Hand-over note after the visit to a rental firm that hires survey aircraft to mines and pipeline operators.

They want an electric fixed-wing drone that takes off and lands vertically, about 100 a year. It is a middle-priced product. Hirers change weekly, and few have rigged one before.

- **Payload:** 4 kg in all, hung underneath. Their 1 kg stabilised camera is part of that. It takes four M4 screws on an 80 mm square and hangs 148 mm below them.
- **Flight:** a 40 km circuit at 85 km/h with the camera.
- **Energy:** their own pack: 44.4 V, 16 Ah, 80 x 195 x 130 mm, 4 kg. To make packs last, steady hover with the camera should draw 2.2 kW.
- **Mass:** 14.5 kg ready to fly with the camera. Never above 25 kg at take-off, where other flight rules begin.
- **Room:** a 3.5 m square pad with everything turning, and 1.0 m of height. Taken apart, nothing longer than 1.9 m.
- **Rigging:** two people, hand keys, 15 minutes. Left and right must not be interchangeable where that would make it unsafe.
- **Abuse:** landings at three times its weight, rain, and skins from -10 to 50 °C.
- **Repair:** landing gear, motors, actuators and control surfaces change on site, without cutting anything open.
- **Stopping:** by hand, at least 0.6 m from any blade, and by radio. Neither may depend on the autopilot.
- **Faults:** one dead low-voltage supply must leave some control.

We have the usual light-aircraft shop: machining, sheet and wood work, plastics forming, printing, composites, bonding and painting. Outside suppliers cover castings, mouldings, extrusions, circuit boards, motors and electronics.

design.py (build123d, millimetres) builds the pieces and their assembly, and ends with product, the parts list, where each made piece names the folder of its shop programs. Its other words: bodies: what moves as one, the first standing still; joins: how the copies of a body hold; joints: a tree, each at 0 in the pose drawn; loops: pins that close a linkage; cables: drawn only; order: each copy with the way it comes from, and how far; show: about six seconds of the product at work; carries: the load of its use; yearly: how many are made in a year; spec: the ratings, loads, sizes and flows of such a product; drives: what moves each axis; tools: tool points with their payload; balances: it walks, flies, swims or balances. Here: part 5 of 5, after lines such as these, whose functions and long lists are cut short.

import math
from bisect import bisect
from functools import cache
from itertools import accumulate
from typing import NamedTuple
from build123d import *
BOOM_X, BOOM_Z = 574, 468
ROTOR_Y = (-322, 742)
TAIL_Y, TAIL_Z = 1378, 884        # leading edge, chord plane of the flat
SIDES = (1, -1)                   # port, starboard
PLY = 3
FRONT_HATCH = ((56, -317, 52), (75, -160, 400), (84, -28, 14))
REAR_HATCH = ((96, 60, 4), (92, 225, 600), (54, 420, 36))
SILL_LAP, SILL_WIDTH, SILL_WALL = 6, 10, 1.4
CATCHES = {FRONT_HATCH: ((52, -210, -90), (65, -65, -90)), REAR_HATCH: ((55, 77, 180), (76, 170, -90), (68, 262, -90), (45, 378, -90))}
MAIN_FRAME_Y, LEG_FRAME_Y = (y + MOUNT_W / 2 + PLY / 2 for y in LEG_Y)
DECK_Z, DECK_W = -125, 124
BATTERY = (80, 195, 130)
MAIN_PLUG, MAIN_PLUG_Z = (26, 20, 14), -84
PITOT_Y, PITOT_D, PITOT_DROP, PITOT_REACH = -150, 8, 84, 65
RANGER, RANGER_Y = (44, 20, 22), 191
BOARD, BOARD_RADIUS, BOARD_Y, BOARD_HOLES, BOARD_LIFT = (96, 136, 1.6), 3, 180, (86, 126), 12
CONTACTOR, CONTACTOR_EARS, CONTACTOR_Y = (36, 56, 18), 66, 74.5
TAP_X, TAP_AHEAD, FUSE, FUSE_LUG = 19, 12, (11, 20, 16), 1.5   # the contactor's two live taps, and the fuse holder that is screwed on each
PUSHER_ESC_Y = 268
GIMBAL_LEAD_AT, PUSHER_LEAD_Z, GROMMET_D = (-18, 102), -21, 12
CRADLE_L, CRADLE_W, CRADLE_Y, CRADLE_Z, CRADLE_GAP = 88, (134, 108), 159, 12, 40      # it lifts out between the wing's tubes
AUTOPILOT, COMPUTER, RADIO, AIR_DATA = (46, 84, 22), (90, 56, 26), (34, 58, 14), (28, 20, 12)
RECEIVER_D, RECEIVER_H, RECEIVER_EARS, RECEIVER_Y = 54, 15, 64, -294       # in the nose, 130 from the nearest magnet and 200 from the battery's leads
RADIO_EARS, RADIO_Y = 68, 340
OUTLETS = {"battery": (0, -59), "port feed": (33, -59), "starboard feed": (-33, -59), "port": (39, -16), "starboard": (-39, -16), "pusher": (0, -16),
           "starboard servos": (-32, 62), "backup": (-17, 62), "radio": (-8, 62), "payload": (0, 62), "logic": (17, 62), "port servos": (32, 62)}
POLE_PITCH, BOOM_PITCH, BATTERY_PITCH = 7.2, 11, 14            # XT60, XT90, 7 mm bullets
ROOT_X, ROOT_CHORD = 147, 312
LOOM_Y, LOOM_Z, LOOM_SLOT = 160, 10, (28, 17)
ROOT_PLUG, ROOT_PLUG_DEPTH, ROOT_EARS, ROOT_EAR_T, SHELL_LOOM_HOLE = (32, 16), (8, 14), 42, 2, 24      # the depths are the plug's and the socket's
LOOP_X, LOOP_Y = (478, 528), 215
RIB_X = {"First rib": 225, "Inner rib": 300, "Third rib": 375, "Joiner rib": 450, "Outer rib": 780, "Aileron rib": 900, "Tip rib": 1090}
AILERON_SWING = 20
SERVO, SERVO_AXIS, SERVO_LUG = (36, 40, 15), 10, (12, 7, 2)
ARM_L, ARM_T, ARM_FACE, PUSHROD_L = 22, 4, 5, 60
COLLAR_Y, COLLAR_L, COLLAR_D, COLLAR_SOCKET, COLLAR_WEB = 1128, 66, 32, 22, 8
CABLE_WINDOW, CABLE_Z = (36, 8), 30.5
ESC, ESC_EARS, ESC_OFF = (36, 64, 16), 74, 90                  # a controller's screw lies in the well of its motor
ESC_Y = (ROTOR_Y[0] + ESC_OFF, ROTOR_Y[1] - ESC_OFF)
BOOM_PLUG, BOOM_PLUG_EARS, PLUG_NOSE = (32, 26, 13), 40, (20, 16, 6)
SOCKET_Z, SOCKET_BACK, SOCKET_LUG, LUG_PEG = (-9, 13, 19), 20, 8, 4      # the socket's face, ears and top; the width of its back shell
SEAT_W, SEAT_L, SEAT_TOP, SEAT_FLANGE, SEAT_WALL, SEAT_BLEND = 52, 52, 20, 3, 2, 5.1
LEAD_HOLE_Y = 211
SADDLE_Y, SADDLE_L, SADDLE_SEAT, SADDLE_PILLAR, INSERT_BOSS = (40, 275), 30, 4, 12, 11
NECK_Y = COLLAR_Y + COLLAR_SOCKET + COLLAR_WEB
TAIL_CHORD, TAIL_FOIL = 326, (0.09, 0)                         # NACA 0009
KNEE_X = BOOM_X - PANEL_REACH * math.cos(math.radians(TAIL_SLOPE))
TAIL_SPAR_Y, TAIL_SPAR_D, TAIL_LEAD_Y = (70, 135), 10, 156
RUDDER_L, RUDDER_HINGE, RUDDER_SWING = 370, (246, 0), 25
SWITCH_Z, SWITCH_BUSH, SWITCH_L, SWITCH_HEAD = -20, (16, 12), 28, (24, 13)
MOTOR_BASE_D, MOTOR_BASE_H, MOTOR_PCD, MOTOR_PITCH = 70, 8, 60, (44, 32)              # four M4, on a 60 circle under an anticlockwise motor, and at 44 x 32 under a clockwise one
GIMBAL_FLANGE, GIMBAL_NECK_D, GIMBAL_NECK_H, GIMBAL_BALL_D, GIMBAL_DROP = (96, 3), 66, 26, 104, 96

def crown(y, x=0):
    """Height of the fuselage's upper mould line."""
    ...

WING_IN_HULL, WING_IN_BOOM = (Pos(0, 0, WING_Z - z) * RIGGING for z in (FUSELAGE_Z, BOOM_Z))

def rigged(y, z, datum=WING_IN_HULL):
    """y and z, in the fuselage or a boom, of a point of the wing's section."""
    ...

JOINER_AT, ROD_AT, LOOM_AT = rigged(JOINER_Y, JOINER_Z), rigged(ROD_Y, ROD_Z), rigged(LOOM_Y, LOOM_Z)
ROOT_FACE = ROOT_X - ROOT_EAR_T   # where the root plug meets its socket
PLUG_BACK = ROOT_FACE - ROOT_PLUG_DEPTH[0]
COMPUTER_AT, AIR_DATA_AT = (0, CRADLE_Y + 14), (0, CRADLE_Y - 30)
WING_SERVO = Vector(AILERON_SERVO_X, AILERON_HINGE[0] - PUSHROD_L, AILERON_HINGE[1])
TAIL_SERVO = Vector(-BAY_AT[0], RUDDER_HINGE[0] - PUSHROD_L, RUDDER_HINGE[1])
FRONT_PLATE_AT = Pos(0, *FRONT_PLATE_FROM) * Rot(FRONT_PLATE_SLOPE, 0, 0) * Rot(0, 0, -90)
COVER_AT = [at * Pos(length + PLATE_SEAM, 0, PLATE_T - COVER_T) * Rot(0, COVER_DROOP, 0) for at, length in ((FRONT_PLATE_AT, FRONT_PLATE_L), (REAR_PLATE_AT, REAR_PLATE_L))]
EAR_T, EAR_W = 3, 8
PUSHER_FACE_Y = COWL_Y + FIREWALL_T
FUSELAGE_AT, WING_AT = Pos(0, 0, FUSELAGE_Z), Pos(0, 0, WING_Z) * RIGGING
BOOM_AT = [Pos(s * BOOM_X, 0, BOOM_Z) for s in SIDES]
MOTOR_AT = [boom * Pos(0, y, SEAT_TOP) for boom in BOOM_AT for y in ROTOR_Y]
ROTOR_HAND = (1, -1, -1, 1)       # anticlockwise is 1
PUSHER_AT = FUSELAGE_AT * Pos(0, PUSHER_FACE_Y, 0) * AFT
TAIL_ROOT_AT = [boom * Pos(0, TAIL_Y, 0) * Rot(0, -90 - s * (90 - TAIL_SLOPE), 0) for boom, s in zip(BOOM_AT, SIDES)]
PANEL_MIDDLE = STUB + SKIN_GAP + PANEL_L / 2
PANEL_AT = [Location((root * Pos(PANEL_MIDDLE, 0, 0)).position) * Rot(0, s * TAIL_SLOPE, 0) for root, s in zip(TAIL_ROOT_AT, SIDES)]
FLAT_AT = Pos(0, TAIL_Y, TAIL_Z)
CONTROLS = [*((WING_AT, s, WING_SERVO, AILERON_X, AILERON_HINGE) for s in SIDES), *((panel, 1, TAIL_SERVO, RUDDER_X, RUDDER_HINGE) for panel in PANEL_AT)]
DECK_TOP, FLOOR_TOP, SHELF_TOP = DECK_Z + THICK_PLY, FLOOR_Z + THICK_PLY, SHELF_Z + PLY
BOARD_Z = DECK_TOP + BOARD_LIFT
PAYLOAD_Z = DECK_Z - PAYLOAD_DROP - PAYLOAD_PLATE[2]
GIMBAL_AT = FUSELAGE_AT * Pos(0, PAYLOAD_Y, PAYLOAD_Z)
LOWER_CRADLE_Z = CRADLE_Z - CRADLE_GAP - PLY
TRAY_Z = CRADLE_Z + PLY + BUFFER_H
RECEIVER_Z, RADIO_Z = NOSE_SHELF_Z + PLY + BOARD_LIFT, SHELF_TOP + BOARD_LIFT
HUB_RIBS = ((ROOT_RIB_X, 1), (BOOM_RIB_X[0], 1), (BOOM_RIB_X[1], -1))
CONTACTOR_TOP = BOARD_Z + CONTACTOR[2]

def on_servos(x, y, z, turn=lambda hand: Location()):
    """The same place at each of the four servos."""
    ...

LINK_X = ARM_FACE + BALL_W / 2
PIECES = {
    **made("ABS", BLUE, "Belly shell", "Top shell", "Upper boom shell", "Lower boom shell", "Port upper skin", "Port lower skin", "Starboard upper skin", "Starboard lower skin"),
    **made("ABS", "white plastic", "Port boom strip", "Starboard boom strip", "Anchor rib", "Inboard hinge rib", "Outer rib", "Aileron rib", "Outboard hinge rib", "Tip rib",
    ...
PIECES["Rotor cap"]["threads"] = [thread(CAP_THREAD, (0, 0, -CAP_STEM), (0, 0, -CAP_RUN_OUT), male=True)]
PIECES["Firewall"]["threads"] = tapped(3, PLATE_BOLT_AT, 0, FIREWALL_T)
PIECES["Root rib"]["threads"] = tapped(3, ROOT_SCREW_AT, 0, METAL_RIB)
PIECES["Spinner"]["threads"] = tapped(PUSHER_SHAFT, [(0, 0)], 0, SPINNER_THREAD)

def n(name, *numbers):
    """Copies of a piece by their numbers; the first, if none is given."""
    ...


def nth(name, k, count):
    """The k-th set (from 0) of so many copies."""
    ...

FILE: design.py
def ones(k, *names):
    """The k-th copy (from 0) of each piece."""
    return [f"{name}-{k + 1}" for name in names]


def join(kind, first, others):
    return [[a, b, kind] for a in first for b in others]


def pairs(kind, first, others):
    return [[a, b, kind] for a, b in zip(first, others)]


def point(place, x=0, y=0, z=0):
    return [round(v, 3) for v in (place * Pos(x, y, z)).position]


def heading(place, x=0, y=0, z=0):
    return [round(v, 6) for v in (place * Pos(x, y, z)).position - place.position]


SIDE_NAMES = ("Port", "Starboard")
ROTORS = [f"{side.lower()} {end} rotor" for side in SIDE_NAMES for end in ("front", "rear")]
PROPELLERS, MOTOR_SEATS, MOTOR_BASES, MOTOR_BELLS = ([*n(f"Anticlockwise {piece}"), *n(f"Clockwise {piece}", 1, 2), *n(f"Anticlockwise {piece}", 2)]
                                                     for piece in ("propeller", "motor seat", "motor base", "motor bell"))
SURFACES = [f"{side.lower()} {kind}" for kind in ("aileron", "ruddervator") for side in SIDE_NAMES]
FLAPS, SERVO_FRAMES, SERVO_COVERS = ([*ones(0, f"Port {wing}", f"Starboard {wing}"), *n(tail, 1, 2)]
                                     for wing, tail in (("aileron", "Ruddervator"), ("servo frame", "Tail servo frame"), ("servo cover", "Tail servo cover")))
SWINGS = (AILERON_SWING, AILERON_SWING, RUDDER_SWING, RUDDER_SWING)
METAL_RIBS = ("Root rib", "Inboard boom rib", "Outboard boom rib")
INNER_RIBS = ("Joiner rib", "Third rib", "Inner rib", "First rib")
OUTER_RIBS = ("Inboard hinge rib", "Outer rib", "Aileron rib", "Outboard hinge rib")
FORMERS = ("Front pod former", "Front boom former", "Anchor former", "Rear boom former", "Rear pod former", "Tail former")
FRAMES = ones(0, "Nose frame", "Main frame", "Aft frame", "Leg frame", "Firewall")

# ---------------------------------------------------------------- What moves
BODIES, JOINTS, LOOPS, DRIVES = {"airframe": n("Belly shell")}, [], [], []


def hinge(name, on, at, axis, members, swing=None):
    BODIES[name] = members
    JOINTS.append({"name": name, "type": "hinge", "on": on, "moves": name, "at": at, "axis": axis, **({"range": list(swing)} if swing else {})})


def drive(joint, by, rated, peak, speed):
    DRIVES.append({"joint": joint, "by": by, "rated": rated, "peak": peak, "speed": speed, "brake": False})


# Each lift propeller gives about 41 N at 3300 rpm and 1.3 N m, and 78 N at 4550 rpm and 2.45 N m: together 1.6 times the weight with full payload.
# The pusher gives about 32 N at 85 km/h against 18 N of drag. Each surface asks its servo for 0.5 N m at most.
for k, name in enumerate(ROTORS):
    hinge(name, "airframe", point(MOTOR_AT[k]), [0, 0, 1], [*ones(k, "Lift motor ring", "Rotor cap"), MOTOR_BELLS[k], PROPELLERS[k], *nth("Hub screw", k, 4)])
    drive(name, ones(k, "Lift motor stator", "Lift motor ring"), 1.6, 2.7, 4550 * 6)       # 0.071 N m an ampere
hinge("pusher", "airframe", point(PUSHER_AT), [0, 1, 0], ones(0, "Pusher rotor", "Pusher propeller", "Spinner"))
drive("pusher", ones(0, "Pusher stator", "Pusher rotor"), 1.0, 1.35, 8000 * 6)             # 0.043 N m an ampere
for k, (name, servo_at) in enumerate(zip(SURFACES, on_servos(0, 0, 0))):
    span, link = heading(servo_at, x=1), CONTROLS[k][1] * LINK_X
    balls, swing = nth("Link ball", k, 2), (-SWINGS[k], SWINGS[k])
    hinge(f"{name} servo", "airframe", point(servo_at), span, [*ones(k, "Servo arm", "Arm screw"), balls[0]], swing)
    hinge(f"{name} rod", f"{name} servo", point(servo_at, link, 0, -ARM_L), span, ones(k, "Pushrod"))
    hinge(name, "airframe", point(servo_at, 0, PUSHROD_L), span, [FLAPS[k], *nth("Hinge pin", k, 2), *nth("Pin screw", k, 2), *ones(k, "Horn screw", "Horn nut"), balls[1]], swing)
    LOOPS.append({"between": [f"{name} rod", name], "at": point(servo_at, link, PUSHROD_L, -ARM_L), "axis": span})
    drive(f"{name} servo", ones(k, "Servo case", "Servo arm"), 1, 2, 400)
hinge("camera pan", "airframe", point(GIMBAL_AT), [0, 0, 1], n("Gimbal yoke"))
hinge("camera tilt", "camera pan", point(GIMBAL_AT, z=-GIMBAL_DROP), [1, 0, 0], n("Gimbal camera"), (-20, 90))
drive("camera pan", ones(0, "Gimbal base", "Gimbal yoke"), 0.15, 0.3, 120)
drive("camera tilt", ones(0, "Gimbal yoke", "Gimbal camera"), 0.15, 0.3, 120)

# ---------------------------------------------------------------- What holds
# Plywood, tubes and fittings are bonded with epoxy in jigs, with the pins and plugs mated, which sets them to each other.
# A leading edge or a boom's seam closes on its strip, and a trailing edge lies in a bead of epoxy. The outer wing's ribs and a boom's sliding formers are not bonded to their tubes.
# Every screw into metal, and each rotor cap, has thread-locker, which isn't listed as a join
MAGNETS = range(1, 2 * len(CATCHES[FRONT_HATCH]) + 1), range(2 * len(CATCHES[FRONT_HATCH]) + 1, 2 * sum(map(len, CATCHES.values())) + 1)
JOINS = [
    *join("glue", ones(0, "Belly shell", "Top shell"), FRAMES),
    *join("glue", ones(0, "Belly shell", "Top shell"), ones(0, "Port hull tape", "Starboard hull tape")),
    *pairs("glue", ones(0, "Switch rib", "Nose frame"), ones(0, "Switch seat", "Nose shelf")),
    *join("glue", n("Top shell"), ones(0, "Belly shell", "Front sill", "Rear sill", "Port fairing", "Starboard fairing")),
    *join("glue", n("Battery floor"), [*FRAMES[:2], *n("Pitot probe")]),
    *join("glue", [*n("Deck"), *n("Wing carrier", 1, 2)], FRAMES[1:3]),
    *join("glue", n("Shelf"), FRAMES[2:4]),
    *pairs("glue", n("Leg mount", 1, 2), FRAMES[1::2]),
    *join("glue", n("Front keel", 1, 2), ones(0, "Leg mount", "Battery floor", "Main frame")),
    *join("glue", n("Rear keel", 1, 2), [*n("Leg mount", 2), *FRAMES[2:4]]),
    *join("glue", n("Deck"), n("Deck beam", 1, 2)),
    *join("glue", n("Firewall"), n("Cowl lug", 1, 2)),
    *pairs("glue", n("Foot", 1, 2, 3, 4), [*n("Front leg", 1, 2), *n("Rear leg", 1, 2)]),
    *join("glue", n("Centre sleeve"), [*n("Wing carrier", 1, 2), *n("Front lug", 1, 2), *ones(0, "Port fairing", "Starboard fairing")]),
    *join("glue", n("Incidence rod"), [*n("Wing carrier", 1, 2), *n("Rear lug", 1, 2)]),
    *pairs("glue", ones(0, "Main frame", "Motor plate"), ones(0, "Main socket", "Grommet")),
    *join("glue", n("Wing joiner"), n("Joiner plug", 1, 2)),
    *join("press", n("Main socket"), n("Main plug")),                             # held by its sprung contacts, and pulled by hand
    *join("tie", n("Battery strap", 1, 2), ones(0, "Battery", "Battery floor")),      # drawn tight and closed by hook and loop
]
for k, end in enumerate(("Front", "Rear")):
    JOINS += [*join("glue", n(f"{end} sill"), [*n(f"{end} gasket"), *n("Sill magnet", *MAGNETS[k])]),
              *join("glue", n(f"{end} hatch"), n("Hatch magnet", *MAGNETS[k])),
              *pairs("magnet", n("Hatch magnet", *MAGNETS[k]), n("Sill magnet", *MAGNETS[k]))]
for k, side in enumerate(SIDE_NAMES):
    wing_skins, metal_ribs, outer_ribs = ones(0, f"{side} upper skin", f"{side} lower skin"), ones(k, *METAL_RIBS), ones(k, *OUTER_RIBS)
    root_skins, strips = ones(0, f"{side} upper root skin", f"{side} lower root skin"), [*ones(k, "Root nose"), *ones(0, f"{side} middle strip", f"{side} tip strip")]
    panel_skins, hinge_ribs = ones(k, "Upper panel skin", "Lower panel skin"), nth("Tail rib", k, 2)
    boom_shells, boom_strips = ones(k, "Upper boom shell", "Lower boom shell"), ones(k, "Port boom strip", "Starboard boom strip")
    panel_ribs = [*hinge_ribs, *nth("Bay rib", k, 2)]
    JOINS += [
        *join("glue", root_skins, [*metal_ribs[:2], *ones(k, *INNER_RIBS), strips[0]]), [*root_skins, "glue"], [root_skins[0], metal_ribs[2], "glue"],
        *join("glue", wing_skins, [*outer_ribs, *ones(k, "Anchor rib", "Tip rib", "Wing rear spar"), *strips[1:]]), [*wing_skins, "glue"],
        *join("glue", strips[:1], ones(k, *INNER_RIBS)), *join("glue", strips[1:2], outer_ribs[:2]), *join("glue", strips[2:], [outer_ribs[3], *ones(k, "Tip rib")]),
        *join("glue", ones(k, "Wing sleeve"), [*metal_ribs, *nth("Rib hub", k, 3), *ones(k, *INNER_RIBS, "Bolt seat")]),
        *pairs("glue", metal_ribs, nth("Rib hub", k, 3)),
        *join("glue", ones(k, "Outer spar"), [*ones(k, "Joiner rib", "Anchor rib"), *metal_ribs[1:]]),
        *join("glue", ones(k, "Anchor rib"), metal_ribs[2:]),
        *join("glue", ones(k, "Wing rear spar"), outer_ribs),
        *join("glue", metal_ribs[1:], [*ones(k, "Front hardpoint", "Rear hardpoint"), *nth("Socket lug", k, 2)]),
        *join("glue", ones(k, "Rear hardpoint"), ones(k, "Rear latch plate")),
        *pairs("glue", nth("Hinge bush", k, 2), outer_ribs[::3]), [wing_skins[1], SERVO_FRAMES[k], "glue"],
        *join("glue", boom_shells, [*ones(k, *FORMERS), *boom_strips]), [*boom_shells, "glue"], *join("glue", boom_strips, ones(k, *FORMERS[:-1])),
        *join("glue", ones(k, "Boom tube"), [*ones(k, "Anchor former", "Front saddle", "Rear saddle", "Plug cradle"), *nth("Splice sleeve", k, 2)]),
        *(joint for pieces in (nth("Splice sleeve", k, 2), MOTOR_SEATS[2 * k:2 * k + 2], nth("Tube cradle", k, 2))
          for joint in pairs("glue", ones(k, "Front tube", "Rear tube"), pieces)),
        *join("glue", ones(k, "Rear tube"), ones(k, "Collar")),
        *join("glue", ones(k, "Front saddle"), nth("Barrel nut", k, 2)),
        *pairs("glue", nth("Station pin", k, 4), [*MOTOR_SEATS[2 * k:2 * k + 2], *ones(k, "Front saddle", "Rear saddle")]),
        *pairs("glue", nth("Boom pin", k, 2), ones(k, "Front saddle", "Rear saddle")),
        *pairs("press", nth("Insert", k, 4), ones(k, "Front saddle", "Rear saddle", "Rear saddle", "Rear saddle")),      # knurled, and melted in
        *pairs("glue", ones(k, "Collar", "Collar", "Neck", "Neck", "Tail root", "Tail root"), ones(k, "Collar fairing", "Tail socket", "Tail plug", "Tail tube", "Tail tube", "Tail cone")),
        *join("glue", [*panel_skins, *nth("Panel spar", k, 2)], [*panel_ribs, *ones(k, "Tail root", "Tail knee")]), [*panel_skins, "glue"],
        *join("glue", ones(k, "Tail rear spar"), [*panel_skins, *panel_ribs]),
        *join("glue", panel_skins, ones(k, "Panel nose")), *join("glue", panel_ribs, ones(k, "Panel nose")),
        *pairs("glue", nth("Hinge bush", k + 2, 2), hinge_ribs), [panel_skins[1], SERVO_FRAMES[k + 2], "glue"],
    ]
FLAT_SKINS, FLAT_RIBS = ones(0, "Flat skin", "Lower flat skin"), [*n("Tail rib", 5), *n("Switch rib"), *n("Tail rib", 6)]
JOINS += [*join("glue", [*FLAT_SKINS, *n("Flat spar", 1, 2)], [*FLAT_RIBS, *n("Tail knee", 1, 2)]), [*FLAT_SKINS, "glue"], *join("glue", [*FLAT_SKINS, *FLAT_RIBS], n("Flat nose"))]

# ---------------------------------------------------------------- Order of assembly
ABOVE, BELOW, AHEAD, BEHIND = [0, 0, 1], [0, 0, -1], [0, -1, 0], [0, 1, 0]
OVER_WING, UNDER_WING = heading(WING_AT, z=1), heading(WING_AT, z=-1)


def put(members, way=None, travel=30, **more):
    return {"put": members, **({"from": way, "travel": travel} if way else {}), **more}


def group(name, steps, way, travel, **more):
    """What is built aside, and then put in as one."""
    return [{"group": name, "steps": steps}, put([f"@{name}"], way, travel, **more)]


def servo_steps(k):
    """The servo, its cover and its linkage go in from underneath."""
    base, hand, *_ = CONTROLS[k]
    under, out, back = heading(base, z=-1), heading(base, x=hand), heading(base, x=-hand)
    return [put(ones(k, "Servo case", "Servo arm"), under, 50), put(nth("Servo screw", k, 2), under), put([SERVO_COVERS[k]], under), put(nth("Cover screw", k, 4), under),
            put([*ones(k, "Pushrod"), *nth("Link ball", k, 2)], under), put(ones(k, "Arm screw", "Horn screw"), out, 20), put(ones(k, "Horn nut"), back, 12)]


def flap_steps(k, out, back, travel):
    pins = nth("Hinge pin", k, 2)
    return group(SURFACES[k], [put([FLAPS[k]]), put(pins[:1], back), put(pins[1:], out), put(nth("Pin screw", k, 2), heading(CONTROLS[k][0], z=-1))], out, travel)


def wing_steps(k):
    side, out, back = SIDE_NAMES[k], [SIDES[k], 0, 0], [-SIDES[k], 0, 0]
    ribs, bushes = ones(k, *OUTER_RIBS), nth("Hinge bush", k, 2)
    inboard, outboard = nth("Hardpoint screw", k + 1, 4), nth("Hardpoint screw", 3 * k, 4)

    def hub_rib(m, way, travel):
        hub_side, screw_side = (out, back)[::HUB_RIBS[m][1]]
        steps = [put(ones(k, METAL_RIBS[m])), put(ones(3 * k + m, "Rib hub"), hub_side), put(nth("Rib screw", 3 * k + m, 2), screw_side)]
        return group(f"{side} {METAL_RIBS[m].lower()}", steps, way, travel)

    return [put(ones(k, "Wing sleeve")), *(put(ones(k, name), back, RIB_X[name] - ROOT_X + 20) for name in INNER_RIBS), *hub_rib(0, back, 30),
            put(ones(k, "Bolt seat"), UNDER_WING), *hub_rib(1, out, 70), put(ones(k, "Front hardpoint", "Rear hardpoint"), OVER_WING, 50), put(nth("Socket lug", k, 2), out),
            *hub_rib(2, out, 40), put(inboard, back), put(outboard, out), put(ones(k, "Outer spar"), out, 180), put(ones(k, "Anchor rib"), out, 450),
            put(ribs[:1], out, 410), put(bushes[:1], out), put(ribs[1:2], out, 270), put(ribs[2:3], out, 150), put(ones(k, "Wing rear spar"), OVER_WING, 40),
            *flap_steps(k, out, back, 400), *group(f"{side} last hinge rib", [put(ribs[3:]), put(bushes[1:], back)], out, 30),
            put([*ones(k, "Root nose"), *ones(0, f"{side} middle strip", f"{side} tip strip")], heading(WING_AT, y=-1)), put(ones(k, "Tip rib"), heading(WING_AT, y=1)),
            *group(f"{side} lower skin", [put(n(f"{side} lower skin")), put([SERVO_FRAMES[k]], OVER_WING, 40)], UNDER_WING, 60),
            put(n(f"{side} upper skin"), path=[[2 * SIDES[k], 0, 0], heading(WING_AT, z=60)]), put(n(f"{side} lower root skin"), UNDER_WING, 60),
            put(n(f"{side} upper root skin"), OVER_WING, 60), *servo_steps(k),
            put(ones(k, "Root socket"), back), put(nth("Root screw", k, 2), back), put(ones(k, "Boom socket"), UNDER_WING, 50), put(nth("Socket screw", k, 2), UNDER_WING, 40),
            put(ones(k, "Front latch plate", "Rear latch plate"), OVER_WING), put(nth("Latch screw", 2 * k, 2), heading(WING_AT * FRONT_PLATE_AT, z=1))]


def boom_steps(k):
    formers, cradles, seats, sleeves, inserts = ones(k, *FORMERS), nth("Tube cradle", k, 2), MOTOR_SEATS[2 * k:2 * k + 2], nth("Splice sleeve", k, 2), nth("Insert", k, 4)
    steps = [put(ones(k, "Boom tube"))]
    steps += [put([copy], AHEAD, travel) for copy, travel in ((*ones(k, "Plug cradle"), 190), (*ones(k, "Front saddle"), 60), (sleeves[0], 100), (*ones(k, "Front tube"), 100),
                                                              (formers[1], 290), (formers[0], 200), (cradles[0], 190), (seats[0], 80))]
    steps += [put([copy], BEHIND, travel) for copy, travel in ((formers[2], 390), (*ones(k, "Rear saddle"), 370), (formers[3], 230), (formers[4], 30), (sleeves[1], 100),
                                                               (*ones(k, "Rear tube"), 100), (cradles[1], 570), (seats[1], 460), (formers[5], 320))]
    steps += [put(nth("Station pin", k, 4), BELOW), put(ones(k, "Collar"), BEHIND), put(ones(k, "Tail socket"), BEHIND, 60),
              *(put([insert], heading(WING_AT * at, z=1)) for insert, at in zip(inserts, COVER_AT)), put([*inserts[2:], *nth("Boom pin", k, 2)], OVER_WING, 40),
              *(put([nut], [s, 0, 0]) for nut, s in zip(nth("Barrel nut", k, 2), SIDES)),
              *(put([copy], path=[[0, way * EAR_W, 0], [0, 0, 60]]) for copy, way in zip(nth("Motor controller", k, 2), (-1, 1))),
              put(ones(k, "Boom plug"), OVER_WING, 60), put(nth("Ear screw", 2 * k, 2), ABOVE, 50), put(nth("Ear screw", 2 * k + 1, 2), OVER_WING, 50),
              *(put(ones(k, f"{side} boom strip"), [s, 0, 0]) for side, s in zip(SIDE_NAMES, SIDES)),
              put(ones(k, "Lower boom shell"), BELOW, 80), put(ones(k, "Upper boom shell"), ABOVE, 100), put(ones(k, "Collar fairing"), BEHIND, 80),
              put(nth("Latch cover", k, 2), ABOVE), *(put([screw], heading(WING_AT * at, z=1)) for screw, at in zip(nth("Latch screw", 2 * k + 1, 2), COVER_AT))]
    for m in (2 * k, 2 * k + 1):
        steps += [put([MOTOR_BASES[m], *ones(m, "Lift motor stator", "Lift motor ring"), MOTOR_BELLS[m], *nth("Lift motor bearing", m, 2)], ABOVE, 70),
                  put(nth("Motor screw", m, 4), BELOW, 80)]
    return steps


def panel_steps(k):
    panel, ribs, bushes = PANEL_AT[k], nth("Tail rib", k, 2), nth("Hinge bush", k + 2, 2)
    out, back, over, under = heading(panel, x=1), heading(panel, x=-1), heading(panel, z=1), heading(panel, z=-1)
    return [put(ribs[:1]), put(nth("Panel spar", k, 2), out, 120), put(bushes[:1], out), put(ones(2 * k, "Bay rib"), out, 370), put(ones(2 * k + 1, "Bay rib"), out, 250),
            put(ones(k, "Tail rear spar"), over, 40), *flap_steps(k + 2, out, back, 470),
            *group(f"{SIDE_NAMES[k]} second tail rib", [put(ribs[1:]), put(bushes[1:], back)], out, 110), put(ones(k, "Panel nose"), AHEAD),
            *group(f"{SIDE_NAMES[k]} lower panel skin", [put(ones(k, "Lower panel skin")), put([SERVO_FRAMES[k + 2]], over, 40)], under, 60),
            put(ones(k, "Upper panel skin"), over, 60), *servo_steps(k + 2)]


def tail_steps():
    steps = [put(FLAT_RIBS[:1]), put(n("Flat spar", 1, 2), [1, 0, 0], 160), put(FLAT_RIBS[1:2], [1, 0, 0], 220), put(FLAT_RIBS[2:], [1, 0, 0], 160),
             put(n("Tail knee", 1), [1, 0, 0], 50), put(n("Tail knee", 2), [-1, 0, 0], 50), put(n("Flat nose"), AHEAD), put(FLAT_SKINS[1:], BELOW, 60), put(FLAT_SKINS[:1], ABOVE, 60),
             put(n("Switch seat"), BELOW), put(n("Arming switch"), BEHIND, 40), put(n("Switch nut"), path=[[0, -SWITCH_L + 3, 0], [0, 0, -30]])]
    for k, side in enumerate(SIDE_NAMES):
        down = heading(TAIL_ROOT_AT[k], x=-1)
        steps += [*group(f"{side} panel", panel_steps(k), down, 50), put(ones(k, "Tail root"), down, 50), put(ones(k, "Tail cone"), BEHIND),
                  put(ones(k, "Tail tube"), AHEAD, 160), put(ones(k, "Neck"), AHEAD, 40), put(ones(k, "Tail plug"), AHEAD)]
    return steps


def hatch_steps(k, end, hatch):
    """A hatch is lifted at the back, and drawn aft until its tongue is free."""
    y = hatch[0][1] + SILL_WIDTH - 2
    return group(f"{end} hatch", [put(n(f"{end} hatch")), put(n("Hatch magnet", *MAGNETS[k]), BELOW)], None, None,
                 turn={"at": point(FUSELAGE_AT, 0, y, crown(y)), "axis": [1, 0, 0], "angle": 3.5}, path=[[0, 8, round(crown(y + 6) - crown(y - 2), 2)], [0, 0, 60]])


def mount_steps(k, keel):
    """A leg mount, with a keel bolted to each end."""
    steps = [put(ones(k, "Leg mount"))]
    for m, s in enumerate(SIDES):
        steps += [put(ones(m, keel), [s, 0, 0]), put(nth("Keel screw", 2 * k + m, 2), [s, 0, 0]), put(nth("Keel nut", 2 * k + m, 2), [-s, 0, 0], 12)]
    return steps


def shelf_steps(k, shelf):
    return [put(n(shelf)), put(nth("Board standoff", 4 + k, 2), ABOVE), put(nth("Standoff screw", 4 + k, 2), BELOW)]


DECK_STEPS = [put(n("Deck")), *(put(ones(k, "Deck beam"), [s, 0, 0]) for k, s in enumerate(SIDES)), put(nth("Payload post", 0, 4), BELOW),
              put([*nth("Payload screw", 0, 4), *nth("Board standoff", 0, 8)], ABOVE), put(nth("Standoff screw", 0, 8), BELOW)]
FIREWALL_STEPS = [put(n("Leg frame")), put(nth("Firewall post", 0, 4), BEHIND), put(nth("Firewall screw", 0, 4), AHEAD), put(n("Firewall"), BEHIND),
                  put([*nth("Firewall screw", 1, 4), *n("Cowl lug", 1, 2)], BEHIND)]
FRAME_STEPS = [put(n("Main frame")), put(n("Main socket"), AHEAD), *group("floor", [*mount_steps(0, "Front keel"), put(n("Battery floor"), ABOVE)], AHEAD, 40),
               put(n("Nose frame"), AHEAD), *group("nose shelf", shelf_steps(0, "Nose shelf"), AHEAD, 30),
               *group("deck", DECK_STEPS, BEHIND, 30), put(n("Wing carrier", 1, 2), BEHIND), put(n("Aft frame"), BEHIND),
               *group("shelf", shelf_steps(1, "Shelf"), BEHIND, 30), *group("rear leg mount", mount_steps(1, "Rear keel"), BEHIND, 30), *group("firewall", FIREWALL_STEPS, BEHIND, 30)]
CRADLE_STEPS = [put(n("Upper cradle plate")), put(nth("Rubber mount", 0, 4), ABOVE), put(nth("Mount nut", 0, 4), BELOW), put(nth("Cradle post", 0, 4), BELOW),
                put(nth("Cradle screw", 0, 4), ABOVE),
                *group("autopilot", [put(n("Autopilot tray")), put(n("Autopilot"), ABOVE), put(nth("Autopilot screw", 0, 4), BELOW)], ABOVE, 30), put(nth("Mount nut", 1, 4), ABOVE, 20),
                *group("computer", [put(n("Lower cradle plate")), put(ones(0, "Computer", "Air data sensor"), ABOVE), put(nth("Computer screw", 0, 6), BELOW)], BELOW, 50),
                put(nth("Cradle screw", 1, 4), BELOW)]
# The electronics go in after the fuselage is closed and the wing's tubes are bonded, and come out the same way; the board passes the tubes on edge
AVIONICS_STEPS = [put(n("Range finder"), BELOW, 70), put(nth("Range finder screw", 0, 2), ABOVE),
                  *group("contactor", [put(n("Contactor")), put(n("Feed fuse", 1, 2), ABOVE), put(n("Fuse screw", 1, 2), ABOVE)], None, None,
                         path=[[0, 0, 5], [0, CRADLE_Y - CONTACTOR_Y, 0], [0, 0, 260]]),
                  put(n("Motor controller", 5), path=[[0, 0, 5], [0, -10, 0], [0, 0, 260]]), put(nth("Controller screw", 0, 4), ABOVE),
                  put(n("Power board"), turn={"at": point(FUSELAGE_AT, 0, BOARD_Y - BOARD[1] / 2, BOARD_Z), "axis": [1, 0, 0], "angle": 90}, path=[[0, 45, 0], [0, 0, 260]]),
                  put(nth("Board screw", 0, 4), ABOVE), put(n("Radio"), ABOVE, 100), put(n("Satellite receiver"), path=[[0, 0, 5], [0, 80, 0], [0, 0, 130]]),
                  put(nth("Shelf screw", 0, 4), ABOVE), *group("cradle", CRADLE_STEPS, ABOVE, 180), put(nth("Lug screw", 0, 4), ABOVE)]
ORDER = [
    put(n("Belly shell")), *group("frames", FRAME_STEPS, ABOVE, 220), put(ones(0, "Port hull tape", "Starboard hull tape"), ABOVE, 140),
    *group("top", [put(n("Top shell")), put(ones(0, "Front sill", "Rear sill"), BELOW, 140),
                   put([*ones(0, "Front gasket", "Rear gasket"), *n("Sill magnet", *MAGNETS[0], *MAGNETS[1])], ABOVE, 60)], ABOVE, 140),
    *group("pusher", [put(n("Motor plate")), put(n("Grommet"), AHEAD), put(ones(0, "Pusher stator", "Pusher rotor"), BEHIND), put(nth("Pusher screw", 0, 4), AHEAD)],
           None, None, path=[[0, 5, 0], [0, 0, -130]]),
    put(nth("Motor plate screw", 0, 3), BEHIND, 90), put(n("Pusher cowl"), BELOW, 90), *(put(ones(k, "Cowl screw"), [s, 0, 0]) for k, s in enumerate(SIDES)),
    put(n("Front lug", 1, 2), path=[[0, 30, 0], [0, 0, 130]]), put(n("Rear lug", 1, 2), ABOVE, 130), put(ones(0, "Centre sleeve", "Incidence rod"), [1, 0, 0], 350),
    *(step for k, side in enumerate(SIDE_NAMES) for step in (put(n(f"{side} fairing"), [SIDES[k], 0, 0], 90), put(ones(k, "Root plug"), [SIDES[k], 0, 0]),
                                                               put(nth("Plug screw", k, 2), [SIDES[k], 0, 0]))),
    *AVIONICS_STEPS, put([*n("Front leg", 1, 2), *n("Rear leg", 1, 2), *ones(0, "Pitot probe", "Payload plate")], BELOW, 110),
    put([*nth("Leg screw", 0, 8), *nth("Foot", 0, 4), *nth("Payload screw", 1, 4)], BELOW),
    put(ones(0, "Gimbal base", "Gimbal yoke", "Gimbal camera"), BELOW), put(nth("Gimbal screw", 0, 4), BELOW),
    *group("joiner", [put(n("Wing joiner")), *(put(ones(k, "Joiner plug"), [s, 0, 0]) for k, s in enumerate(SIDES))], [1, 0, 0], 620),
]
# Both wings go on before either boom, so that the aircraft stays on its feet
for k, side in enumerate(SIDE_NAMES):
    ORDER += [*group(f"{side} wing", wing_steps(k), [SIDES[k], 0, 0], 320), put(ones(k, "Wing bolt"), UNDER_WING)]
for k, side in enumerate(SIDE_NAMES):
    ORDER += [*group(f"{side} boom", boom_steps(k), UNDER_WING, 60),
              put(nth("Front bolt", k, 2), heading(WING_AT * FRONT_PLATE_AT, z=1), 60), put(nth("Latch bolt", k, 2), OVER_WING, 40)]
ORDER += [
    *group("tail", tail_steps(), BEHIND, 70), put(n("Lock screw", 1, 2), BELOW),
    put(n("Battery"), ABOVE, 260), put(n("Battery strap", 1, 2), in_place="tied"), put(n("Main plug"), path=[[0, -49, 0], [0, 0, 230]]),
    put(PROPELLERS, ABOVE), put(nth("Hub screw", 0, 16), ABOVE), put(nth("Rotor cap", 0, 4), ABOVE), put(n("Pusher propeller"), BEHIND, 40), put(n("Spinner"), BEHIND),
    *hatch_steps(0, "Front", FRONT_HATCH), *hatch_steps(1, "Rear", REAR_HATCH),
]


# ---------------------------------------------------------------- Cables
# Rails:
#   44.4 V  battery, with its own 200 A fuse and protection > anti-spark main plug > contactor > shunts on the power board > five controllers.
#           50 A in hover; for seconds 183 A on a spent pack. A lift motor then takes 38 A on 12 AWG, a boom 76 A on 10 AWG, and the pusher 31 A on 12 AWG.
#           The contactor's enable loop runs through the stop button and the radio's kill relay, and not through the autopilot: either cuts every drive.
#           It reaches the button down both booms side by side, so that one bad plug doesn't open it. Closing it starts nothing until the pilot arms the drives.
#           Two feeds from ahead of the contactor keep the rails below alive, each with a 7.5 A fuse on its tap, and its own plug, suppressor and choke:
#           the port one for the port servos, the payload and the autopilot's first input, the starboard one for the starboard servos and its second.
#           Each rail has its own 3 A fuse and its own converter.
#   12 V    5 A, twice > the autopilot's two servo rails > the signal looms > an aileron and a ruddervator servo each, 1.9 A a servo at stall.
#   12 V    5 A > computer > camera gimbal, 2.5 A together.
#   5 V     2 A, twice > the autopilot's two supply inputs > satellite receiver, range finder and air data sensor; the first lead brings the shunts' reading.
#   5 V     1 A, twice, one from each feed and joined through diodes > the radio, 0.8 A, whose kill relay so needs nothing from the autopilot.
# Each lift motor has three phase leads and a Hall lead to its controller, laid round its base so that it lifts out of its well; the pusher has three of 12 AWG,
# with bullet plugs and slack to lower it. Each lead of a lift controller, a servo or a wing's socket has a loop of slack, so that the unit can be drawn out and unplugged.
# The autopilot commands the controllers and servos by the signal looms.
def lead(diameter, finish, place, *corners):
    """A cable over these corners, which it rounds at three and a half diameters."""
    corners = [Vector(point(place, *corner)) for corner in corners]
    ways = [(b - a).normalized() for a, b in zip(corners, corners[1:])]
    through = [(corners[0], ways[0])]
    for corner, before, after in zip(corners[1:], ways, ways[1:]):
        setback = 3.5 * diameter * math.tan(math.radians(before.get_angle(after)) / 2)
        through += [(corner - before * setback, before), (corner + after * setback, after)]
    through.append((corners[-1], ways[-1]))
    return {"d": diameter, "finish": f"{finish} rubber", "through": [["airframe", [round(v, 2) for v in at], [round(v, 4) for v in way]] for at, way in through]}


def outlet(name, x=0, y=0):
    return OUTLETS[name][0] + x, BOARD_Y + OUTLETS[name][1] + y, BOARD_Z + BOARD[2]


def rising(start, z):
    return start, (*start[:2], z)


def round_motor(motor, way, x, lane):
    """From a controller's end, round the base of its motor under the bell, and into the base."""
    radius, last = MOTOR_BASE_D / 2 + 6.5 + 4 * lane, 90 + 40 * lane
    turns = [*((radius, angle) for angle in range(50, last + 1, 40)), (MOTOR_BASE_D / 2, last + 25)]
    plan = [(x, ESC_OFF - ESC[1] / 2), (x, math.sqrt(radius ** 2 - x ** 2)),
            *((math.copysign(r, x) * math.sin(math.radians(angle)), r * math.cos(math.radians(angle))) for r, angle in turns)]
    return [(u, motor - way * v, SEAT_TOP + 4) for u, v in plan]


def boom_run(way, side, x):
    """From the plug forward (-1) or aft (1) to a controller: down beside the saddle, over the tube at x, and through a loop that hangs beside it."""
    lane, (out, low), y, esc = x + LANE[0], SLACK[way > 0], SLACK_Y[way > 0], ESC_Y[way > 0]
    (start, high), saddle_y = rigged(LOOM_Y + way * BOOM_PLUG[1] / 2, SOCKET_Z[0] - 6, WING_IN_BOOM), SADDLE_Y[way > 0]
    corners = [(x, start, high), (x, start + way * 12, high), (lane, saddle_y - way * 45, LANE[1]), (lane, saddle_y + way * 35, LANE[1]), (x, saddle_y + way * 90, CABLE_Z),
               (x, y - way * 15, CABLE_Z), (x + out, y - way * 15, low), (x + out, y + way * 15, low), (x, y + way * 15, CABLE_Z), (x, esc - way * ESC[1] / 2, CABLE_Z)]
    return [(side * u, v, w) for u, v, w in corners]


def wing_run(side, z):
    """From the root socket to the boom socket, through the loop."""
    plan = (ROOT_FACE + ROOT_PLUG_DEPTH[1], LOOM_Y), (LOOP_X[0], LOOM_Y), (LOOP_X[0], LOOP_Y), (LOOP_X[1], LOOP_Y), (LOOP_X[1], LOOM_Y), (BOOM_X - SOCKET_BACK / 2, LOOM_Y)
    return [(side * x, y, LOOM_Z + z) for x, y in plan]


def abreast(corners, x, z):
    """The corners of a lead that runs beside a path which starts along y, so far across and above it."""
    corners, beside = [Vector(corner) for corner in corners], Vector(x, 0, z)
    ways, path = [(b - a).normalized() for a, b in zip(corners, corners[1:])], [corners[0] + beside]
    for corner, before, after in zip(corners[1:], ways, [*ways[1:], ways[-1]]):
        mitre = beside - before * (beside.dot(before + after) / before.dot(before + after))
        path.append(corner + mitre)
        beside = mitre - after * mitre.dot(after)
    return [tuple(corner) for corner in path]


WIRES = ((1, "red"), (-1, "black"))
LOOM_PITCH, PILOT_Z = 8, TRAY_Z + PLY + 7
LANE, SLACK_Y, SLACK = (14.5, 20), (-130, 500), ((17, -17), (31, -12))     # how far out and how high a lead passes a saddle, and hangs in its loop
PILOT_FRONT, PILOT_BACK = (CRADLE_Y + s * AUTOPILOT[1] / 2 for s in (-1, 1))
ESC_Z, CRADLE_UNDER = BOARD_Z + 9, LOWER_CRADLE_Z + PLY
COMPUTER_FRONT, SENSOR_FRONT = COMPUTER_AT[1] - COMPUTER[1] / 2, AIR_DATA_AT[1] - AIR_DATA[1] / 2
ROOT_Z, HEAVY_X, STOP_LEAD_Y = LOOM_AT[1], BATTERY_PITCH / 2, TAIL_LEAD_Y - 4
PHASE_PATH = ((0, PUSHER_FACE_Y, PUSHER_LEAD_Z), (0, 445, PUSHER_LEAD_Z), (18, 400, -70), (-10, 360, -25), (-56, 315, ESC_Z), (-56, PUSHER_ESC_Y, ESC_Z), (-ESC[1] / 2, PUSHER_ESC_Y, ESC_Z))
CABLES = [lead(4, "black", FUSELAGE_AT, *abreast(PHASE_PATH, x, z)) for x, z in ((-2.2, -1.3), (2.2, -1.3), (0, 2.5))]

for pole, colour in WIRES:
    x, top = pole * HEAVY_X, FLOOR_TOP + BATTERY[2]
    CABLES += [
        lead(6, colour, FUSELAGE_AT, *rising((x, -88, top), top + 24), (x, -42, top + 24), (x, -42, MAIN_PLUG_Z), (x, MAIN_FRAME_Y - 7 - MAIN_PLUG[1], MAIN_PLUG_Z)),
        lead(4, colour, FUSELAGE_AT, *rising(outlet("pusher", pole * POLE_PITCH / 2), -68), (54 + 4 * pole, 225 - 3 * pole, -68), (54 + 4 * pole, PUSHER_ESC_Y + 10 * pole, ESC_Z),
             (ESC[1] / 2, PUSHER_ESC_Y + 10 * pole, ESC_Z)),
        lead(3, "white", FUSELAGE_AT, (0, PITOT_Y + PITOT_D / 2 + 0.5, -125 + 3 * pole), (0, -120, -125 + 3 * pole), (18 * pole, -32, -126), (18 * pole, -32, CRADLE_UNDER + 4),
             (18 * pole, 30, CRADLE_UNDER + 4), (8 * pole, 55, CRADLE_UNDER + 4), (8 * pole, SENSOR_FRONT, CRADLE_UNDER + 4))]         # pitot and static hoses
    for s, boom in zip(SIDES, BOOM_AT):
        y = LOOM_AT[0] - pole * LOOM_PITCH
        CABLES += [
            lead(5, colour, FUSELAGE_AT, *rising(outlet("port" if s > 0 else "starboard", y=-pole * BOOM_PITCH / 2), -70), (s * 98, y, -30), (s * 98, y, ROOT_Z), (s * PLUG_BACK, y, ROOT_Z)),
            lead(5, colour, WING_AT, *wing_run(s, 5 * pole)), *(lead(4, colour, boom, *boom_run(way, pole, 13.5)) for way in (-1, 1))]
for s, boom, root, panel in zip(SIDES, BOOM_AT, TAIL_ROOT_AT, PANEL_AT):
    servo_x = TAIL_SERVO.X - SERVO[0] + 5
    wing_loop = (BOOM_X + SOCKET_BACK / 2, LOOM_Y), (650, LOOM_Y), (650, 190), (672, 190), (672, 137), (694, 137), (694, LOOM_Y), (WING_SERVO.X - SERVO[0], LOOM_Y)
    tail_loop = (PANEL_MIDDLE, NECK_Y + 9 - TAIL_Y), (PANEL_MIDDLE, TAIL_LEAD_Y), (140, TAIL_LEAD_Y), (140, 210), (110, 210), (110, TAIL_LEAD_Y)
    stop_run = [*(point(FLAT_AT, s * 4, TAIL_CHORD - SWITCH_L - ahead, z) for ahead, z in ((0, SWITCH_Z), (7, SWITCH_Z), (11, 0))),
                *(point(FLAT_AT, s * x, STOP_LEAD_Y) for x in (4, KNEE_X)), *(point(root, 3.5, y) for y in (STOP_LEAD_Y, NECK_Y + 9 - TAIL_Y))]
    plug_y, plug_z = rigged(LOOM_Y + BOOM_PLUG[1] / 2, SOCKET_Z[0] - 4, WING_IN_BOOM)
    CABLES += [
        lead(2, "grey", Location(), *stop_run),
        lead(2, "grey", FUSELAGE_AT, *((s * x, y, z) for x, y, z in ((PLUG_BACK, LOOM_Y, ROOT_Z - 5), (106, LOOM_Y, ROOT_Z - 5), (106, LOOM_Y, 40), (106, 110, 0),
                                                                     (60, CONTACTOR_Y - 12, ESC_Z + 3), (CONTACTOR[1] / 2, CONTACTOR_Y - 12, ESC_Z + 3)))),
        lead(4, "grey", FUSELAGE_AT, (s * AUTOPILOT[0] / 2, LOOM_Y, PILOT_Z + 4), (s * 40, LOOM_Y, PILOT_Z + 4), (s * 68, LOOM_Y, ROOT_Z), (s * PLUG_BACK, LOOM_Y, ROOT_Z)),
        lead(3, "red", FUSELAGE_AT, *rising((s * TAP_X, CONTACTOR_Y + 8, CONTACTOR_TOP + FUSE[2]), -60), *rising(outlet("port feed" if s > 0 else "starboard feed"), -60)[::-1]),
        lead(4, "grey", WING_AT, *wing_run(s, 0)),
        lead(3, "grey", WING_AT, *((s * x, y, LOOM_Z) for x, y in wing_loop)),
        lead(3, "grey", boom, (0, plug_y, plug_z), (0, LEAD_HOLE_Y - 16, plug_z), (0, LEAD_HOLE_Y + 21, 0), (0, NECK_Y - COLLAR_WEB - 4, 0)),
        lead(3, "grey", panel, *((s * x, y, 0) for x, y in tail_loop), (servo_x, TAIL_LEAD_Y, 0), (servo_x, TAIL_SERVO.Y - SERVO_AXIS, 0))]
    for way, motor in zip((-1, 1), ROTOR_Y):
        CABLES += [lead(3, "grey", boom, *boom_run(way, 1, 9)), lead(3, "grey", boom, *round_motor(motor, way, 11, 0)),
                   *(lead(3.5, "black", boom, *round_motor(motor, way, -7.5 - 4 * lane, lane)) for lane in range(3))]
for name in ("port servos", "starboard servos", "logic", "backup"):
    x, y, _ = outlet(name)
    CABLES += [lead(3, "grey", FUSELAGE_AT, *rising(outlet(name), PILOT_Z - 4), (0.6 * x, PILOT_BACK + 12, PILOT_Z - 4), (0.6 * x, PILOT_BACK, PILOT_Z - 4))]
CABLES += [lead(diameter, finish, FUSELAGE_AT, *corners) for diameter, finish, *corners in (
    (6, "red", (HEAVY_X, MAIN_FRAME_Y + 7, MAIN_PLUG_Z), (HEAVY_X, 27, MAIN_PLUG_Z), (HEAVY_X, 46, ESC_Z), (HEAVY_X, CONTACTOR_Y - CONTACTOR[0] / 2, ESC_Z)),       # to the contactor
    (6, "red", *rising((HEAVY_X, CONTACTOR_Y, CONTACTOR_TOP), -66), *rising(outlet("battery", HEAVY_X), -66)[::-1]),                                    # and on to the board
    (6, "black", *rising(outlet("battery", -HEAVY_X), MAIN_PLUG_Z), (-HEAVY_X, MAIN_FRAME_Y + 7, MAIN_PLUG_Z)),                                         # return
    (3, "grey", (-CONTACTOR[1] / 2, CONTACTOR_Y + 12, ESC_Z + 3), (-56, CONTACTOR_Y + 12, ESC_Z + 3), (-56, 215, ESC_Z + 3), (-56, 262, RADIO_Z + 8),
     (-40, RADIO_Y, RADIO_Z + 8), (-RADIO[0] / 2, RADIO_Y, RADIO_Z + 8)),                                                                               # kill relay
    (3, "grey", (16, PILOT_BACK, PILOT_Z + 4), (16, PUSHER_ESC_Y, PILOT_Z + 4), (16, PUSHER_ESC_Y, BOARD_Z + ESC[2])),                                  # pusher's command
    (3, "grey", (20, PILOT_FRONT, PILOT_Z - 2), (20, 102, PILOT_Z - 2), (20, 102, DECK_Z - 11), (20, RANGER_Y - RANGER[1] / 2, DECK_Z - 11)),           # range finder
    (3, "grey", (12, PILOT_FRONT, PILOT_Z + 4), (12, 80, PILOT_Z + 4), (58, 40, RECEIVER_Z + 9), (58, RECEIVER_Y + 12, RECEIVER_Z + 9),
     (24, RECEIVER_Y + 12, RECEIVER_Z + 9)),                                                                                                            # satellite receiver
    (3, "grey", *rising(outlet("radio"), RADIO_Z + 9), (OUTLETS["radio"][0], RADIO_Y - RADIO[1] / 2, RADIO_Z + 9)),                                     # radio's supply
    (3, "grey", (8, PILOT_BACK, PILOT_Z + 4), (8, 260, PILOT_Z + 4), (8, 290, RADIO_Z + 9), (8, RADIO_Y - RADIO[1] / 2, RADIO_Z + 9)),                  # radio
    (3, "grey", (-10, PILOT_FRONT, PILOT_Z), (-10, 96, PILOT_Z), (-10, 96, CRADLE_UNDER + 18), (-10, COMPUTER_FRONT, CRADLE_UNDER + 18)),               # computer
    (3, "grey", (0, PILOT_FRONT, PILOT_Z), (0, 102, PILOT_Z), (0, 102, CRADLE_UNDER + 8), (0, SENSOR_FRONT, CRADLE_UNDER + 8)),                         # air data sensor
    (3, "grey", *rising(outlet("payload"), CRADLE_UNDER + 10), (OUTLETS["payload"][0], COMPUTER_FRONT + COMPUTER[1], CRADLE_UNDER + 10)),               # computer's supply
    (4, "grey", (GIMBAL_LEAD_AT[0], COMPUTER_FRONT, CRADLE_UNDER + 16), (*GIMBAL_LEAD_AT, CRADLE_UNDER + 16), (*GIMBAL_LEAD_AT, PAYLOAD_Z)))]           # gimbal


def flight(lift, push, roll=0, pitch=0, yaw=0, pan=0, tilt=0):
    return {**{name: hand * lift for name, hand in zip(ROTORS, ROTOR_HAND)}, "pusher": push, "camera pan": pan, "camera tilt": tilt,
            **{f"{name} servo": angle for name, angle in zip(SURFACES, (roll, -roll, pitch + yaw, pitch - yaw))}}


product = {
    "name": "Drone",
    "yearly": 100,
    "pieces": PIECES,
    "bodies": BODIES,
    "joins": JOINS,
    "joints": JOINTS,
    "loops": LOOPS,
    "drives": DRIVES,
    "balances": True,
    # The payload plate is rated for 4 kg in all, of which the camera gimbal takes 1
    "tools": [{"on": "Payload plate-1", "at": point(GIMBAL_AT), "payload_kg": 4}],
    "carries": [{"on": n("Payload plate"), "newtons": 40}],
    "cables": CABLES,
    "order": ORDER,
    "show": [{"move": flight(1080, 0, tilt=60), "seconds": 1.5, "steady": True},
             {"move": flight(1800, 720, pitch=-RUDDER_SWING, tilt=30), "seconds": 1.2, "steady": True},
             {"move": flight(1800, 1620, roll=AILERON_SWING, yaw=RUDDER_SWING, pan=70, tilt=40), "seconds": 1.1, "steady": True},
             {"move": flight(1800, 2520, roll=-AILERON_SWING, yaw=-RUDDER_SWING, pan=-70, tilt=40), "seconds": 1.2, "steady": True},
             {"move": flight(2520, 2880), "seconds": 1, "steady": True}],
    # In these materials it weighs 16.7 kg with the gimbal, 17.3 with cables, and 20.3 with full payload; wing, rotors and booms are worked out for that
    "spec": {"size": [2400, 2560, 899], "grams": 14500, "volts": 44.4, "watts": 2200},
}
